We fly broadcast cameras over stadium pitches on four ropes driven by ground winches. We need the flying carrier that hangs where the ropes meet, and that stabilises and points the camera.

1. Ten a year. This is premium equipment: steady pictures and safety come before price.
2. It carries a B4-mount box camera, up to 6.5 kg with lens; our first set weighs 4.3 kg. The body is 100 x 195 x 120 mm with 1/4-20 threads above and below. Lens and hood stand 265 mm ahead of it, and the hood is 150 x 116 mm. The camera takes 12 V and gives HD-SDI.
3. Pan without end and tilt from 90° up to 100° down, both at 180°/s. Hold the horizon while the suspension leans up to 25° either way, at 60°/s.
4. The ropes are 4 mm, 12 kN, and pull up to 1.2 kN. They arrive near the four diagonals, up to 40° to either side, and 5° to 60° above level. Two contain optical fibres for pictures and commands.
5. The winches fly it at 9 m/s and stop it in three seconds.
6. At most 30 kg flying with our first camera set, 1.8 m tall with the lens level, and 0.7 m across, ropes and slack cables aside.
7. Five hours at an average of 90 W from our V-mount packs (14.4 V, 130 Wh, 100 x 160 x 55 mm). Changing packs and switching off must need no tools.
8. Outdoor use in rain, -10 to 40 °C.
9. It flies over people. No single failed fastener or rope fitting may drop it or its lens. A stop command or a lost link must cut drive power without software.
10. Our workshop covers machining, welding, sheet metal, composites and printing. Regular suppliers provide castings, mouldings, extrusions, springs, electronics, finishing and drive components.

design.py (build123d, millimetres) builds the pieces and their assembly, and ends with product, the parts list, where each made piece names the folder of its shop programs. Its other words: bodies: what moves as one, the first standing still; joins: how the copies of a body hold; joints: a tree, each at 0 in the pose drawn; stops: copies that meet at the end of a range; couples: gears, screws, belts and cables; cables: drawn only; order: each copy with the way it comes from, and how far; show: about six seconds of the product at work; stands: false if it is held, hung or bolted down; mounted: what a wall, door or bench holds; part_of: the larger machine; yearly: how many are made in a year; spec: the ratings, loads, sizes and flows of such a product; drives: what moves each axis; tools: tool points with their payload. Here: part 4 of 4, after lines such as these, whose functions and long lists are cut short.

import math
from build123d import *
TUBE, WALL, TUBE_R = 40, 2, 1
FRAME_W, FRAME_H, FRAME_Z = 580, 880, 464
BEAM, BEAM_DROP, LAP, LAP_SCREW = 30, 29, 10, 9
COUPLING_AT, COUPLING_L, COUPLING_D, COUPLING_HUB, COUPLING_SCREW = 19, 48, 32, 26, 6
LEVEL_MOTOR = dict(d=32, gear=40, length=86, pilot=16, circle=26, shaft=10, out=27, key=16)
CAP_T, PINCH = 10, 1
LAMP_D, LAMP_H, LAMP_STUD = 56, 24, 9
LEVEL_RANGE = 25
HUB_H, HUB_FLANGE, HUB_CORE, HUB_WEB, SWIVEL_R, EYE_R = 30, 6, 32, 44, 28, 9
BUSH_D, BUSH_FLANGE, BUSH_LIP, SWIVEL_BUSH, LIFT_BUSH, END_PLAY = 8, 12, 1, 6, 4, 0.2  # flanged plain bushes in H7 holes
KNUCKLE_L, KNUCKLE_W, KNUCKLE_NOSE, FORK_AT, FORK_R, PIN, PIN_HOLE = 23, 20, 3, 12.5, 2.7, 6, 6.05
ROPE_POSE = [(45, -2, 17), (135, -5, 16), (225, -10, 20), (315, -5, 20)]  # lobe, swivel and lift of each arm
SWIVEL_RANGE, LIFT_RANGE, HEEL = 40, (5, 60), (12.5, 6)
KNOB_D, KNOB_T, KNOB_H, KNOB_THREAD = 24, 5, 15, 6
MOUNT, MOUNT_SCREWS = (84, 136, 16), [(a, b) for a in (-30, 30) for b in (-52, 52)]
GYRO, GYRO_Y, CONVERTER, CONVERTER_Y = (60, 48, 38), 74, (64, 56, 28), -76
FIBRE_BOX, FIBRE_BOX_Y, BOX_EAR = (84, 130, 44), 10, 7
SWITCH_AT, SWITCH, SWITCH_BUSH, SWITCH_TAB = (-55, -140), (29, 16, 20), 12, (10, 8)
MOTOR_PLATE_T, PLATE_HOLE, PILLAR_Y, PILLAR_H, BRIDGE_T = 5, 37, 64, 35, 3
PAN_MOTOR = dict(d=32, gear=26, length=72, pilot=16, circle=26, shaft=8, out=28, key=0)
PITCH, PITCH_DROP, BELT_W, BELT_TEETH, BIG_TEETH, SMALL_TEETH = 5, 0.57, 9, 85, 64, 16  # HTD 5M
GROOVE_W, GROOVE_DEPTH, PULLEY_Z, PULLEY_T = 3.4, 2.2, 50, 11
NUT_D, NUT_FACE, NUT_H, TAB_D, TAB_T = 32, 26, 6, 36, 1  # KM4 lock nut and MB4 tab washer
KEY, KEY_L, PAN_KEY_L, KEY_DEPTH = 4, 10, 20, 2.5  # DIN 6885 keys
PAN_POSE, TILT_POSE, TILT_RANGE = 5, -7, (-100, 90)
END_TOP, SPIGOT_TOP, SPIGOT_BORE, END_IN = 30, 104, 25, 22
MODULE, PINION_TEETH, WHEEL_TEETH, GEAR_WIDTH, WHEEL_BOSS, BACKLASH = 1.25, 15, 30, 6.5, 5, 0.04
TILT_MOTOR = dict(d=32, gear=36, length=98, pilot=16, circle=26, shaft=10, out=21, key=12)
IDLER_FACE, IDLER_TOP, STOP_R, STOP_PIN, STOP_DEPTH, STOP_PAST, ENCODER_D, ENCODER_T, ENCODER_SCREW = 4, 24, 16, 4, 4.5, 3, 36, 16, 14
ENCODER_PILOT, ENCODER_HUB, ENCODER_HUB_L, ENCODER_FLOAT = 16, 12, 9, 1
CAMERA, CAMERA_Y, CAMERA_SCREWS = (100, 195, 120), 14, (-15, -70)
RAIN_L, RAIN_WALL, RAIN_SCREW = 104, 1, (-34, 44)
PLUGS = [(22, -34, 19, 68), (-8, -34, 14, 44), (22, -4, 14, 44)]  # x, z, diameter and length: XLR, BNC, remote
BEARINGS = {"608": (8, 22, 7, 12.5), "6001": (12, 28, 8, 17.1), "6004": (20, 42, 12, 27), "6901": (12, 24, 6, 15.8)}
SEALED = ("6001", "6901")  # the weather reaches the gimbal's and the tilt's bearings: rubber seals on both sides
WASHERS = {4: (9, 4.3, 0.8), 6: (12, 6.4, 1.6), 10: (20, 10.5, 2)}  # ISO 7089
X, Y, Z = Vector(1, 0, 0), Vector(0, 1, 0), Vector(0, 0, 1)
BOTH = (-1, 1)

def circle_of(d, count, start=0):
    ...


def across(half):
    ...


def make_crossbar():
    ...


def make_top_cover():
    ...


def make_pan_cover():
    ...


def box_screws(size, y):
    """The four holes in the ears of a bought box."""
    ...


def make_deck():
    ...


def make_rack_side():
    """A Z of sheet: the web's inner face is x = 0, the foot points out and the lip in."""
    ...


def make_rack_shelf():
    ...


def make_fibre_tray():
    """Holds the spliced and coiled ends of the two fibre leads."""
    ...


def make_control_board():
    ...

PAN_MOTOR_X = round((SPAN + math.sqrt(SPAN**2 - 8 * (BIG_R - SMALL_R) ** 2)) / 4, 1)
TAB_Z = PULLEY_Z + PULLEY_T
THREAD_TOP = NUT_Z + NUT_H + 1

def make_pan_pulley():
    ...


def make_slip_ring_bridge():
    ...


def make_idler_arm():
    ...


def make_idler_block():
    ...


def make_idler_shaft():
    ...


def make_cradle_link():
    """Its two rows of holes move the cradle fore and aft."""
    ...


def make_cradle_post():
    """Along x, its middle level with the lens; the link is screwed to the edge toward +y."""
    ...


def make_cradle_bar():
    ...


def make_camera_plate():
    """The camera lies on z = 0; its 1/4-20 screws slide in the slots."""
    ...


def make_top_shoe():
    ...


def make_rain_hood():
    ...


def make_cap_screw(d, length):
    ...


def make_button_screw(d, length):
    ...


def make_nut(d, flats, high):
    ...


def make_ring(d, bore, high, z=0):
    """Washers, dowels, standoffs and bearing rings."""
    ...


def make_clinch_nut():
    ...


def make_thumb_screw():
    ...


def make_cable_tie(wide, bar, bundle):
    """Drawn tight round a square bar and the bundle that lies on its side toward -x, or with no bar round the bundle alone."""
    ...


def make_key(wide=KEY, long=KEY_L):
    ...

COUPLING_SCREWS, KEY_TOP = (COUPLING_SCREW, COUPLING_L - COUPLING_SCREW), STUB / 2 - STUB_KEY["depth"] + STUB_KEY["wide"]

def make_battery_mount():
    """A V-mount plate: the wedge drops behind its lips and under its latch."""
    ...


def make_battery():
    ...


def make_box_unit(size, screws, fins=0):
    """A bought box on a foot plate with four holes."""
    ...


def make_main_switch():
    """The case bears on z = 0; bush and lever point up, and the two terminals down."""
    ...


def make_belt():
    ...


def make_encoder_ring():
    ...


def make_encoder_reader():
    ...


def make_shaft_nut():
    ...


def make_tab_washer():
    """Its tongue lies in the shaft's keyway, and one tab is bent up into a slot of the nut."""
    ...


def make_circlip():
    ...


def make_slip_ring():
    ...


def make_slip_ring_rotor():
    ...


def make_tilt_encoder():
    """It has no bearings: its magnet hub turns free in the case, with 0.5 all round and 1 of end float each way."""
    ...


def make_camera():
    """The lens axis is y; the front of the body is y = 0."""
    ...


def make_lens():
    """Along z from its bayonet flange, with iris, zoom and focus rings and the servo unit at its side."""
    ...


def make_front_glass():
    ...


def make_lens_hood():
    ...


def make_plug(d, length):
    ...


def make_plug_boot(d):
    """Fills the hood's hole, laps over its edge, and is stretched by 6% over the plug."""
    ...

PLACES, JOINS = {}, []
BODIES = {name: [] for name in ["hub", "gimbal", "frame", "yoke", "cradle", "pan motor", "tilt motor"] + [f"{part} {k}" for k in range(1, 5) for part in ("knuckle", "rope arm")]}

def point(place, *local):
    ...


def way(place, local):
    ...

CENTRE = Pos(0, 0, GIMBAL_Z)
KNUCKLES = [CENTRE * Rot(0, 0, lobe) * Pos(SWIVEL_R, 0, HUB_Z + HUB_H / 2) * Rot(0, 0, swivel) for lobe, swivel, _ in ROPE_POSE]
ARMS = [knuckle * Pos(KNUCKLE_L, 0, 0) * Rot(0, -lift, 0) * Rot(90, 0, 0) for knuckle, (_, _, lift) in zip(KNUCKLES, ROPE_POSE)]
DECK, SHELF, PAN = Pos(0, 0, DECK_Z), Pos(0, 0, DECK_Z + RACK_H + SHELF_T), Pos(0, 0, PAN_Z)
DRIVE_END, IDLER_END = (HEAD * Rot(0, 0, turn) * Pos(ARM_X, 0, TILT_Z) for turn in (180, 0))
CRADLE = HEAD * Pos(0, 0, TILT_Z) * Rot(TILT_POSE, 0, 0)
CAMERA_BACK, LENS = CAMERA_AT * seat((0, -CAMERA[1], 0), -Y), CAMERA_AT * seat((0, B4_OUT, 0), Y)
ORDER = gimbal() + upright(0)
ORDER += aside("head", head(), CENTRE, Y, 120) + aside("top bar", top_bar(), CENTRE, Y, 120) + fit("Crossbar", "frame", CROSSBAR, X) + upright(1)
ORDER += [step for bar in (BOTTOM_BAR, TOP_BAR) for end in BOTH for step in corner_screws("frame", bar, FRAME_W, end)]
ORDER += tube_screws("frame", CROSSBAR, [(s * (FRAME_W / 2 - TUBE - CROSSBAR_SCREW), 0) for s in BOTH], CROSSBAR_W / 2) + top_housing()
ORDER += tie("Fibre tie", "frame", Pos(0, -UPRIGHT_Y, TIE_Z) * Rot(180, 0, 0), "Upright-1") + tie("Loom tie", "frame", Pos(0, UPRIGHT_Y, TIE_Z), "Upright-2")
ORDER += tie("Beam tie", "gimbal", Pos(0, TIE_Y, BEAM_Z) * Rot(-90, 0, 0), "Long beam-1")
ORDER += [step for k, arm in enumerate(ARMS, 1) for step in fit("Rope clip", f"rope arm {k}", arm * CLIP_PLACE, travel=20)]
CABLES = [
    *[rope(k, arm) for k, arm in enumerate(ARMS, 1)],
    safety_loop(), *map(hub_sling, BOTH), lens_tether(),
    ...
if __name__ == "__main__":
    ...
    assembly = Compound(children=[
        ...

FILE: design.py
        *[place * piece for piece in [make_cradle_link()] for place in PLACES["Cradle link"]],  # Cradle link
        *[place * piece for piece in [make_cap_screw(4, 16)] for place in PLACES["Screw M4x16"]],  # Screw M4x16
        PLACES["Idler shaft"][0] * make_idler_shaft(),  # Idler shaft-1
        PLACES["Stop pin"][0] * make_ring(STOP_PIN, 0, 10),  # Stop pin-1
        PLACES["Idler block"][0] * make_idler_block(),  # Idler block-1
        PLACES["Tilt encoder"][0] * make_tilt_encoder(),  # Tilt encoder-1
        PLACES["Tilt encoder hub"][0] * make_ring(ENCODER_HUB, 6, ENCODER_HUB_L),  # Tilt encoder hub-1
        PLACES["Idler arm"][0] * make_idler_arm(),  # Idler arm-1
        PLACES["Relief tie"][0] * make_cable_tie(3.6, 0, 12),  # Relief tie-1
        PLACES["Camera"][0] * make_camera(),  # Camera-1
        PLACES["Lens"][0] * make_lens(),  # Lens-1
        PLACES["Front glass"][0] * make_front_glass(),  # Front glass-1
        PLACES["Lens hood"][0] * make_lens_hood(),  # Lens hood-1
        *[place * piece for piece in [make_camera_plate()] for place in PLACES["Camera plate"]],  # Camera plate
        *[place * piece for piece in [make_ring(*WASHERS[6])] for place in PLACES["Washer M6"]],  # Washer M6
        *[place * piece for piece in [make_cap_screw(6.35, 16)] for place in PLACES["Camera screw"]],  # Camera screw
        *[place * piece for piece in [make_cradle_bar()] for place in PLACES["Cradle bar"]],  # Cradle bar
        PLACES["Top shoe"][0] * make_top_shoe(),  # Top shoe-1
        *[place * piece for piece in [make_button_screw(5, 35)] for place in PLACES["Screw M5x35 button"]],  # Screw M5x35 button
        *[place * piece for piece in [make_cradle_post()] for place in PLACES["Cradle post"]],  # Cradle post
        PLACES["Rain hood"][0] * make_rain_hood(),  # Rain hood-1
        PLACES["XLR boot"][0] * make_plug_boot(PLUGS[0][2]),  # XLR boot-1
        *[place * piece for piece in [make_plug_boot(PLUGS[1][2])] for place in PLACES["Signal boot"]],  # Signal boot
        PLACES["XLR plug"][0] * make_plug(*PLUGS[0][2:]),  # XLR plug-1
        *[place * piece for piece in [make_plug(*PLUGS[1][2:])] for place in PLACES["Signal plug"]],  # Signal plug
        *[place * piece for piece in [make_button_screw(5, 20)] for place in PLACES["Screw M5x20"]],  # Screw M5x20
        PLACES["Pan encoder ring"][0] * make_encoder_ring(),  # Pan encoder ring-1
        PLACES["Pan encoder reader"][0] * make_encoder_reader(),  # Pan encoder reader-1
        PLACES["Pan pulley"][0] * make_pan_pulley(),  # Pan pulley-1
        PLACES["Pan key"][0] * make_key(KEY, PAN_KEY_L),  # Pan key-1
        PLACES["Tab washer"][0] * make_tab_washer(),  # Tab washer-1
        PLACES["Circlip"][0] * make_circlip(),  # Circlip-1
        PLACES["Shaft nut"][0] * make_shaft_nut(),  # Shaft nut-1
        PLACES["Pan belt"][0] * make_belt(),  # Pan belt-1
        PLACES["Slip ring bridge"][0] * make_slip_ring_bridge(),  # Slip ring bridge-1
        PLACES["Slip ring"][0] * make_slip_ring(),  # Slip ring-1
        PLACES["Slip ring rotor"][0] * make_slip_ring_rotor(),  # Slip ring rotor-1
        PLACES["Pan cover"][0] * make_pan_cover(),  # Pan cover-1
        *[place * piece for piece in [make_thumb_screw()] for place in PLACES["Thumb screw"]],  # Thumb screw
        PLACES["Deck"][0] * make_deck(),  # Deck-1
        *[place * piece for piece in [make_button_screw(4, 45)] for place in PLACES["Screw M4x45"]],  # Screw M4x45
        *[place * piece for piece in [make_button_screw(5, 45)] for place in PLACES["Screw M5x45"]],  # Screw M5x45
        PLACES["Fibre tray"][0] * make_fibre_tray(),  # Fibre tray-1
        PLACES["Crossbar"][0] * make_crossbar(),  # Crossbar-1
        PLACES["Gyro"][0] * make_box_unit(GYRO, box_screws(GYRO, 0)),  # Gyro-1
        PLACES["DC converter"][0] * make_box_unit(CONVERTER, box_screws(CONVERTER, 0), fins=7),  # DC converter-1
        *[place * piece for piece in [make_rack_side()] for place in PLACES["Rack side"]],  # Rack side
        *[place * piece for piece in [make_clinch_nut()] for place in PLACES["Clinch nut"]],  # Clinch nut
        *[place * piece for piece in [make_battery_mount()] for place in PLACES["Battery mount"]],  # Battery mount
        *[place * piece for piece in [make_battery()] for place in PLACES["Battery"]],  # Battery
        *[place * piece for piece in [make_button_screw(4, 6)] for place in PLACES["Screw M4x6"]],  # Screw M4x6
        PLACES["Control board"][0] * make_control_board(),  # Control board-1
        PLACES["Rack shelf"][0] * make_rack_shelf(),  # Rack shelf-1
        PLACES["Fibre converter"][0] * make_box_unit(FIBRE_BOX, [(x / 2, y) for x, y in box_screws(FIBRE_BOX, 0)]),  # Fibre converter-1
        PLACES["Main switch"][0] * make_main_switch(),  # Main switch-1
        PLACES["Switch nut"][0] * make_nut(SWITCH_BUSH, 15, 2.5),  # Switch nut-1
        PLACES["Top cover"][0] * make_top_cover(),  # Top cover-1
        PLACES["Fibre tie"][0] * make_cable_tie(2.5, TUBE, 2.4),  # Fibre tie-1
        PLACES["Loom tie"][0] * make_cable_tie(4.8, TUBE, 8.4),  # Loom tie-1
        PLACES["Beam tie"][0] * make_cable_tie(3.6, BEAM, 8.4),  # Beam tie-1
    ])


BLACK, RED, PLAIN, STEEL = "#1b1c1f anodised", "#c0281e anodised", "aluminium", "stainless steel"
AL, HARD_AL, SHEET_AL, TUBE_AL, INOX = "aluminium 6061-T6", "aluminium 7075-T6", "aluminium 5052-H32", "aluminium 6063-T6", "stainless steel 303"
MADE = {
    (TUBE_AL, BLACK): ["Upright", "Frame bar", "Crossbar", "Yoke bridge", "Drive arm", "Idler arm"],
    (AL, BLACK): ["Corner block", "Gimbal clamp", "Clamp cap", "Hub stop", "Bearing post", "Motor post", "Rope drum", "Rope clamp", "Clamp seat", "Cover block", "Pan housing",
                  "Yoke saddle", "Catch flange", "Catch half", "Idler block", "Cradle link", "Cradle post", "Cradle bar", "Camera plate"],
    (AL, PLAIN): ["Crossbar plug", "Bar core", "Bearing spacer", "Inner spacer", "Motor plate", "Motor slide", "Slip ring bridge", "Tilt housing", "Tilt lid", "Motor flange", "Thrust sleeve", "Top shoe"],
    (AL, RED): ["Hub collar"],
    (HARD_AL, BLACK): ["Long beam", "Cross beam", "Rope hub", "Knuckle", "Rope arm"],
    (HARD_AL, PLAIN): ["Pan pulley"],
    (SHEET_AL, BLACK): ["Motor guard", "Deck", "Rack side", "Pan floor", "Yoke plate", "Yoke hatch"],
    (SHEET_AL, RED): ["Rack shelf"],
    (INOX, STEEL): ["Trunnion", "Trunnion cross", "Pan shaft", "Tilt shaft", "Wheel sleeve"],
    ("alloy steel 42CrMo4", "nickel"): ["Idler shaft", "Pinion shaft"],  # from quenched and tempered bar
    ("ASA", "#2b2c30 plastic"): ["Top cover", "Pan cover"],
    ("PETG", "#9a9ca2 plastic"): ["Rain hood"],
    ("PA12", "black plastic"): ["Fibre tray"],
    ("FR4", "green"): ["Servo board", "Control board", "Yoke board"],
}


def thread(d, pitch, start, end, male=False):
    return {"male": male, "d": d, "pitch": pitch, "from": list(start), "to": list(end)}


def unit(what, grams, finish, material="steel", threads=(), **more):
    return {"bought": what, "grams": grams, "finish": finish, "material": material, **({"threads": list(threads)} if threads else {}), **more}


def flange_threads(size, start):
    return [thread(3, 0.5, (x, y, 0), (x, y, -7)) for x, y in circle_of(size["circle"], 4, start)]


LEVEL_NAME = "DC servo gear motor 32 mm, 24 V 26 W, high-torque planetary 426:1, 12 N m, keyed shaft, with encoder, IP65"
PAN_NAME = "DC servo gear motor 32 mm, 24 V 26 W, planetary 44:1, 1.5 N m, with encoder"
TILT_NAME = "DC servo gear motor 32 mm, 24 V 45 W, low-backlash planetary 86:1, 4 N m, keyed shaft, with encoder, IP65"
RING_NAME = "magnetic encoder ring and reader 41, bore 20 with keyway, absolute 18 bit, SSI, 5 V"
LEVEL_RING_NAME = "sealed magnetic encoder ring and reader 32, bore 10, absolute 17 bit, SSI, 5 V"
ENCODER_NAME = "sealed bearingless magnetic encoder 36 mm, hub bore 6, absolute 17 bit, SSI, 5 V"
SLIP_NAME = "capsule slip ring 22 mm, 18 ways 2 A and HD-SDI"
# Screws in metal go in with medium thread lock; sunk screws are class 10.9, the drum screws and the king bolt 12.9.
# Torques: king nut 45 N m, shaft nut 25 N m, rope clamp screws 0.8 N m and checked before each flight.
# The swivel and lift pins take full-height lock nuts, whose thread reaches past the neck of an ISO 7379 shoulder screw.
STANDARD = {
    "Screw M3x6": "ISO7380 M3x6", "Screw M3x8": "ISO7380 M3x8", "Screw M3x10": "ISO7380 M3x10", "Screw M3x12": "ISO7380 M3x12", "Screw M3x12 cap": "ISO4762 M3x12",
    "Drum screw": "ISO4762 M3x16", "Screw M3x35": "ISO4762 M3x35", "Screw M4x6": "ISO7380 M4x6", "Screw M4x10": "ISO7380 M4x10", "Screw M4x12": "ISO7380 M4x12", "Screw M4x45": "ISO7380 M4x45",
    "Screw M4x50": "ISO4762 M4x50", "Screw M4x55": "ISO4762 M4x55", "Screw M4x16": "ISO4762 M4x16", "Nut M4": "ISO4032 M4", **{f"Washer M{d}": f"ISO7089 M{d}" for d in WASHERS},
    "Screw M4x25": "ISO4762 M4x25", "Screw M5x12": "ISO4762 M5x12", "Screw M5x16": "ISO4762 M5x16", "Screw M5x20": "ISO7380 M5x20", "Screw M5x35": "ISO4762 M5x35",
    "Screw M5x35 button": "ISO7380 M5x35", "Screw M5x45": "ISO7380 M5x45", "Screw M5x50": "ISO7380 M5x50", "Sunk screw M3x10": "ISO10642 M3x10", "Sunk screw M4x16": "ISO10642 M4x16",
    "Set screw M4x5": "ISO4026 M4x5", "Set screw M4x6": "ISO4026 M4x6", "King bolt": "ISO4762 M10x90", "Lock nut M5": "ISO7040 M5", "Hub dowel": "ISO2338 4x40",
    "Pinion pin": "ISO2338 3x14", "Standoff": "STANDOFF M3x10", "Short standoff": "STANDOFF M3x6", "Clinch nut": "CLINCH M4",
    **{f"Bearing {size} {ring} ring": f"BEARING {size}{'-2RS' if size in SEALED else ''}" for size in BEARINGS for ring in ("inner", "outer")},
}

UNITS = {
    "Levelling motor": unit(LEVEL_NAME, 330, "black steel", threads=flange_threads(LEVEL_MOTOR, 0)), "Levelling motor shaft": unit(LEVEL_NAME, 15, "steel"),
    "Pan motor": unit(PAN_NAME, 290, "black steel", threads=flange_threads(PAN_MOTOR, 45)), "Pan motor shaft": unit(PAN_NAME, 15, "steel"),
    "Tilt motor": unit(TILT_NAME, 370, "black steel", threads=flange_threads(TILT_MOTOR, 0)), "Tilt motor shaft": unit(TILT_NAME, 15, "steel"),
    "Coupling": unit("jaw coupling 32 mm, bores 10 with keyways, 16 N m", 65, BLACK, HARD_AL, [thread(4, 0.7, (0, COUPLING_HUB / 2, z), (0, KEY_TOP + 0.2, z)) for z in COUPLING_SCREWS]),
    "Motor pulley": unit("timing pulley HTD 5M, 16 teeth, 9 mm belt, bore 8", 16, PLAIN, AL, [thread(4, 0.7, (0, 8.5, -4.5), (0, 4, -4.5))]),
    "Pan belt": unit("timing belt HTD 5M, 9 wide, endless, 425 long, 85 teeth", 13, "black rubber", "rubber", flexible=True),
    "Bevel pinion": unit("bevel gear module 1.25, 15 teeth, case-hardened and lapped with its wheel, bore 8", 17, "steel", "case-hardening steel 16MnCr5"),
    "Bevel wheel": unit("bevel gear module 1.25, 30 teeth, case-hardened and lapped with its pinion, bore 12 with keyway", 38, "steel", "case-hardening steel 16MnCr5"),
    "Key": unit("parallel key DIN6885 A 4 x 4 x 10", 1.1, "steel", "steel C45"),
    "Pan key": unit("parallel key DIN6885 A 4 x 4 x 20", 2.4, "steel", "steel C45"),
    "Stub key": unit("parallel key DIN6885 A 3 x 3 x 16", 1.1, "steel", "steel C45"),
    "Stop pin": unit("hardened dowel pin 4 m6 x 10, steel, ISO 8734", 1, "steel", "bearing steel 100Cr6"),
    "Level stop pin": unit("hardened dowel pin 8 m6 x 24, stainless, ISO 8734", 9.5, STEEL, "stainless steel 420"),
    "Soft sleeve": unit("polyurethane tube 8 x 12, cut to 10", 0.8, "black rubber", "TPU"),
    "Grommet": unit("rubber grommet for a 20 mm hole, 20 x 15, 2 mm panel", 2, "black rubber", "rubber EPDM", flexible=True),
    **{name: unit(f"cable tie {size}, nylon, black", 1, "black plastic", "PA6", flexible=True) for name, size in (("Loom tie", "4.8 x 200"), ("Beam tie", "3.6 x 200"), ("Fibre tie", "2.5 x 200"), ("Relief tie", "3.6 x 140"))},
    "Crush sleeve": unit("aluminium spacer 7 x 4.3 x 38", 2.5, PLAIN, AL),
    "End washer": unit("large or penny washer M4, 16 x 1.2, zinc steel", 1.8, "zinc steel"),
    "Shim": unit("shim ring DIN 988 25 x 35 x 0.5", 1.8, "steel"),
    "Shaft nut": unit("bearing lock nut KM4, M20x1", 20, "steel", threads=[thread(20, 1, (0, 0, 0), (0, 0, NUT_H))]),
    "Tab washer": unit("tab washer MB4, DIN 5406", 4, "steel"),
    "Circlip": unit("shaft circlip DIN 471 18 x 1.2, groove 17 x 1.3", 1.1, "blackened steel", "spring steel", flexible=True),
    "King nut": unit("full-height lock nut ISO 7040 M10, class 10, zinc flake", 12, "zinc steel", "alloy steel, class 10", [thread(10, 1.5, (0, 0, 0), (0, 0, 8.4))]),
    **{name: unit(f"shoulder screw 6 x {long}, M5, ISO 7379, hardened stainless", grams, STEEL, "stainless steel 420", [thread(5, 0.8, (0, 0, -long), (0, 0, -long - 9.5), True)])
       for name, long, grams in (("Swivel pin", HUB_H, 10), ("Lift pin", KNUCKLE_W, 8))},
    **{name: unit(f"flanged plain bush 6 x 8 x {long}, flange 12, plastic", 0.3, "dark grey plastic", "filled pa6 with solid lubricant") for name, long in (("Swivel bush", SWIVEL_BUSH), ("Lift bush", LIFT_BUSH))},
    "Rope clip": unit("duplex rope clip for 4 mm rope, black stainless", 28, "blackened steel", "stainless steel 316"),
    "Camera screw": unit("socket cap screw 1/4-20 x 5/8", 6, STEEL, STEEL, [thread(6.35, 1.27, (0, 0, 0), (0, 0, -16), True)]),
    "Thumb screw": unit("knurled thumb screw M6 x 12, with collar and locking patch, head 24 x 15", 28, "blackened steel", INOX, [thread(KNOB_THREAD, 1, (0, 0, 0), (0, 0, -12), True)]),
    "Pillar": unit("hexagon standoff M4 x 35, male-female", 3, PLAIN, AL, [thread(4, 0.7, (0, 0, 0), (0, 0, -MOTOR_PLATE_T), True), thread(4, 0.7, (0, 0, PILLAR_H), (0, 0, PILLAR_H - 10))]),
    "Tally lamp": unit("LED beacon 56 mm, red, 10-36 V 2 W, stud M8", 55, "#d8261c plastic", "PC", [thread(8, 1.25, (0, 0, 0), (0, 0, -LAMP_STUD), True)]),
    "Pan encoder ring": unit(RING_NAME, 60, "black steel"), "Pan encoder reader": unit(RING_NAME, 25, "zinc", "zinc"),
    "Level encoder ring": unit(LEVEL_RING_NAME, 32, "black steel", "stainless steel 430"), "Level encoder reader": unit(LEVEL_RING_NAME, 8, "black plastic", "PBT-GF30"),
    "Tilt encoder": unit(ENCODER_NAME, 25, "black plastic", "PBT-GF30"), "Tilt encoder hub": unit(ENCODER_NAME, 6, "steel"),
    "Slip ring": unit(SLIP_NAME, 40, "black plastic", "PBT-GF30"), "Slip ring rotor": unit(SLIP_NAME, 10, "black plastic", "PBT-GF30"),
    "Battery": unit("V-mount lithium-ion battery 14.4 V 130 Wh, with protection and thermistor", 1100, "#303236 plastic", "PC-ABS"),
    "Battery mount": unit("V-mount battery plate with latch and leads", 220, "black plastic", "PA6-GF30", [thread(3, 0.5, (x, y, 0), (x, y, 8)) for x, y in MOUNT_SCREWS]),
    "Gyro": unit("three-axis gyro and inclination sensor, 9-36 V 2 W, CAN", 220, "#c87a1e anodised", AL),
    "DC converter": unit("DC converter 18-36 V to 12 V, 50 W, potted", 260, PLAIN, AL),
    "Fibre converter": unit("fibre converter for HD-SDI, data and a stop contact, 9-36 V 10 W", 550, BLACK, AL),
    "Camera": unit("box camera, three 2/3-inch sensors, B4 mount, 12 V 24 W", 2100, "#26272a paint", AL,
                   [thread(6.35, 1.27, (0, y - CAMERA_Y, s * CAMERA[2] / 2), (0, y - CAMERA_Y, s * (CAMERA[2] / 2 - 10))) for y in CAMERA_SCREWS for s in BOTH]
                   + [thread(4, 0.7, (s * RAIN_SCREW[0], -CAMERA[1], RAIN_SCREW[1]), (s * RAIN_SCREW[0], 10 - CAMERA[1], RAIN_SCREW[1])) for s in BOTH]),
    "Lens": unit("wide zoom lens 4.5-59 mm, B4 mount, with zoom, focus and iris servos", 1900, "black paint", AL),
    "Front glass": unit("front glass of the zoom lens, 86 mm", 90, "#1c2a3c glass", "glass"),
    "Lens hood": unit("rubber lens hood for a 95 mm front", 150, "black rubber", "rubber EPDM"),
    "Main switch": unit("sealed toggle switch M12, on-off, 20 A 36 V DC", 30, "black plastic", "PA6", [thread(SWITCH_BUSH, 1, (0, 0, 0), (0, 0, 11), True)]),
    "Switch nut": unit("hex lock nut M12x1, 15 across flats, 2.5 high", 1.9, "nickel", "brass", [thread(SWITCH_BUSH, 1, (0, 0, 0), (0, 0, 2.5))]),
    **{f"{name} boot": unit(f"rubber boot for a {d} mm plug", 3, "black rubber", "rubber EPDM") for name, d in (("XLR", PLUGS[0][2]), ("Signal", PLUGS[1][2]))},
    "XLR plug": unit("XLR plug, 4 pins", 40, "black plastic", "zinc"), "Signal plug": unit("BNC or remote plug with boot", 18, "black plastic", "brass"),
}
PIECES = {name: {"folder": name.lower().replace(" ", "_"), "material": material, "finish": finish} for (material, finish), names in MADE.items() for name in names}
PIECES |= {name: {"bought": size, **({"finish": STEEL, "material": "stainless steel 304"} if name.startswith(("Screw", "Set screw", "Lock", "Nut", "Washer")) else {})} for name, size in STANDARD.items()} | UNITS
PIECES["Pan shaft"]["threads"] = [thread(20, 1, (0, 0, TAB_Z), (0, 0, THREAD_TOP), True)]


def hinge(name, on, moves, place, axis, span=None, **more):
    return {"name": name, "type": "hinge", "on": on, "moves": moves, "at": point(place, 0, 0, 0), "axis": way(place, axis), **({"range": list(span)} if span else {}), **more}


def drive(joint, motor, k, rated, peak, speed):
    return {"joint": joint, "by": [f"{motor}-{k}", f"{motor} shaft-{k}"], "rated": rated, "peak": peak, "speed": speed, "brake": False}


product = {
    "name": "Dolly, cable-suspended stadium camera carrier",
    "yearly": 10,
    "part_of": "cable-suspended stadium camera system with four ground winches",
    "stands": False,
    "mounted": ["Rope hub-1"],  # nothing is bolted down: the hub hangs by its four arms on the winches' ropes
    "pieces": PIECES,
    "bodies": BODIES,
    "joins": JOINS,
    "joints": [
        hinge("level A", "hub", "gimbal", CENTRE, X, across(LEVEL_RANGE)),
        hinge("level B", "gimbal", "frame", CENTRE, Y, across(LEVEL_RANGE)),
        hinge("pan", "frame", "yoke", PAN, Z),
        hinge("tilt", "yoke", "cradle", CRADLE, X, [a - TILT_POSE for a in TILT_RANGE]),
        hinge("pan motor", "frame", "pan motor", PAN * Pos(PAN_MOTOR_X, 0, PULLEY_Z), Z),
        hinge("tilt motor", "yoke", "tilt motor", DRIVE_END * Pos(0, 0, END_TOP), Z),
        *[hinge(f"swivel {k}", "hub", f"knuckle {k}", place, Z, [a - pose[1] for a in across(SWIVEL_RANGE)], holds_by="load") for k, (place, pose) in enumerate(zip(KNUCKLES, ROPE_POSE), 1)],
        *[hinge(f"lift {k}", f"knuckle {k}", f"rope arm {k}", place, Z, [a - pose[2] for a in LIFT_RANGE], holds_by="load") for k, (place, pose) in enumerate(zip(ARMS, ROPE_POSE), 1)],
    ],
    # The ropes' pull holds swivels and lifts; with slack ropes the arms sink onto their heels.
    "stops": [{"joint": f"lift {k}", "at": LIFT_RANGE[0] - pose[2], "between": [f"Rope arm-{k}", f"Knuckle-{k}"]} for k, pose in enumerate(ROPE_POSE, 1)],
    "couples": [
        {"follows": "pan motor", "drive": "pan", "ratio": BIG_TEETH / SMALL_TEETH, "between": ["Motor pulley-1", "Pan pulley-1"], "belt": "Pan belt-1"},
        {"follows": "tilt motor", "drive": "tilt", "ratio": WHEEL_TEETH / PINION_TEETH, "between": ["Bevel pinion-1", "Bevel wheel-1"]},
    ],
    "drives": [
        # Each levelling axis has a 12 N m motor at either end (A: 3 and 4, B: 1 and 2); one of the two is named, with the torque of both
        drive("level A", "Levelling motor", 3, 24, 28, 60), drive("level B", "Levelling motor", 1, 24, 28, 60),
        drive("pan", "Pan motor", 1, 5.5, 6.4, 180), drive("tilt", "Tilt motor", 1, 7.5, 10, 180),  # peaks are those at the drivers' current limits
    ],
    "tools": [{"on": "Camera-1", "at": point(LENS, 0, 0, 0), "payload_kg": 6.5}],
    # Rails
    #   VBAT  28.8 V (33.6 charged), 12 A peak: two pairs of V-mount packs in series, each through a 10 A fuse and diodes on the control board (plugs "battery 1", "battery 2").
    #   VSW   28.8 V, 12 A peak: VBAT through the main switch ("switch"), which cuts everything; a 4 A fuse feeds the DC converter ("converter").
    #   VAUX  28.8 V, 0.7 A: VSW through a 2 A fuse; feeds the logic, the gyro ("gyro"), the fibre converter ("link") and the lamp ("lamp").
    #   VM    28.8 V, 8.6 A peak: VSW through soft-start transistor Q1 and 16 A relay K1 in series; a 4 A fuse feeds each servo board, with CAN in the same cable ("servo 1", "servo 2", "head").
    #   12 V  4 A: from the DC converter down the frame, through the slip ring, two ways a pole, and the yoke board to the camera's XLR plug; the lens takes supply and commands from the camera by its pigtail.
    #   5 V and 3.3 V, 0.5 A: made on the control board and each servo board, for its controller and encoders.
    # Plugs: only those with the same pin-out are alike, so that a lead fits no socket in which it could do harm.
    # Drives: each motor has an H-bridge limited to 1.3 A, the tilt motor's by a jumper to 2.1 A; its cable carries the motor's encoder too. Each axis has an absolute encoder, read as SSI over RS-422.
    #   Level B: levelling motors 1 and 2 and their axis's encoder ("encoder 1") on servo board 1; level A: motors 3 and 4 and theirs on servo board 2; six white cables down the far upright.
    #     The gyro closes both loops and the encoders keep them inside their range; the two motors of an axis pull against each other with 2 N m, which takes up their play.
    #   Pan: motor and encoder ring on servo board 3, plugs "motor 1" and "encoder 1"; its loop is closed on the gyro's yaw, so the shot holds while the frame twists on its ropes.
    #   Tilt: motor and encoder on its plugs "motor 2" and "encoder 2", through the slip ring, two ways a motor pole, and the yoke board.
    # Video: BNC plug, yoke board, slip ring, fibre converter, and the fibres in ropes 2 and 3, which also bring the commands; the camera's remote lead runs beside the video.
    # Stop: the stop button is at the pilot's desk. It, or the loss of the link, opens the fibre converter's stop contact, which drops K1 and turns Q1 off without software. The winches hold the brakes; the dolly has none.
    "cables": CABLES,
    "order": ORDER,
    "show": [
        {"move": {"pan": 140, "tilt": -35}, "seconds": 1.5},
        {"move": {"level A": 14, "tilt": 55}, "seconds": 1},
        {"move": {"level A": -14, "level B": 14, "pan": 260}, "seconds": 1.2},
        {"move": {"level A": 0, "level B": -14, "tilt": -70}, "seconds": 1.2},
        {"move": {"level B": 0, "pan": 360, "tilt": 0}, "seconds": 1.3},
    ],
    "spec": {"size": [None, FRAME_W + 2 * CAP_T, 1614], "grams": 30000, "volts": 28.8, "watts": 90, "run_hours": 5, "use": "outdoor", "celsius": [-10, 40]},  # the width is the frame's 580 and two clamp caps
}
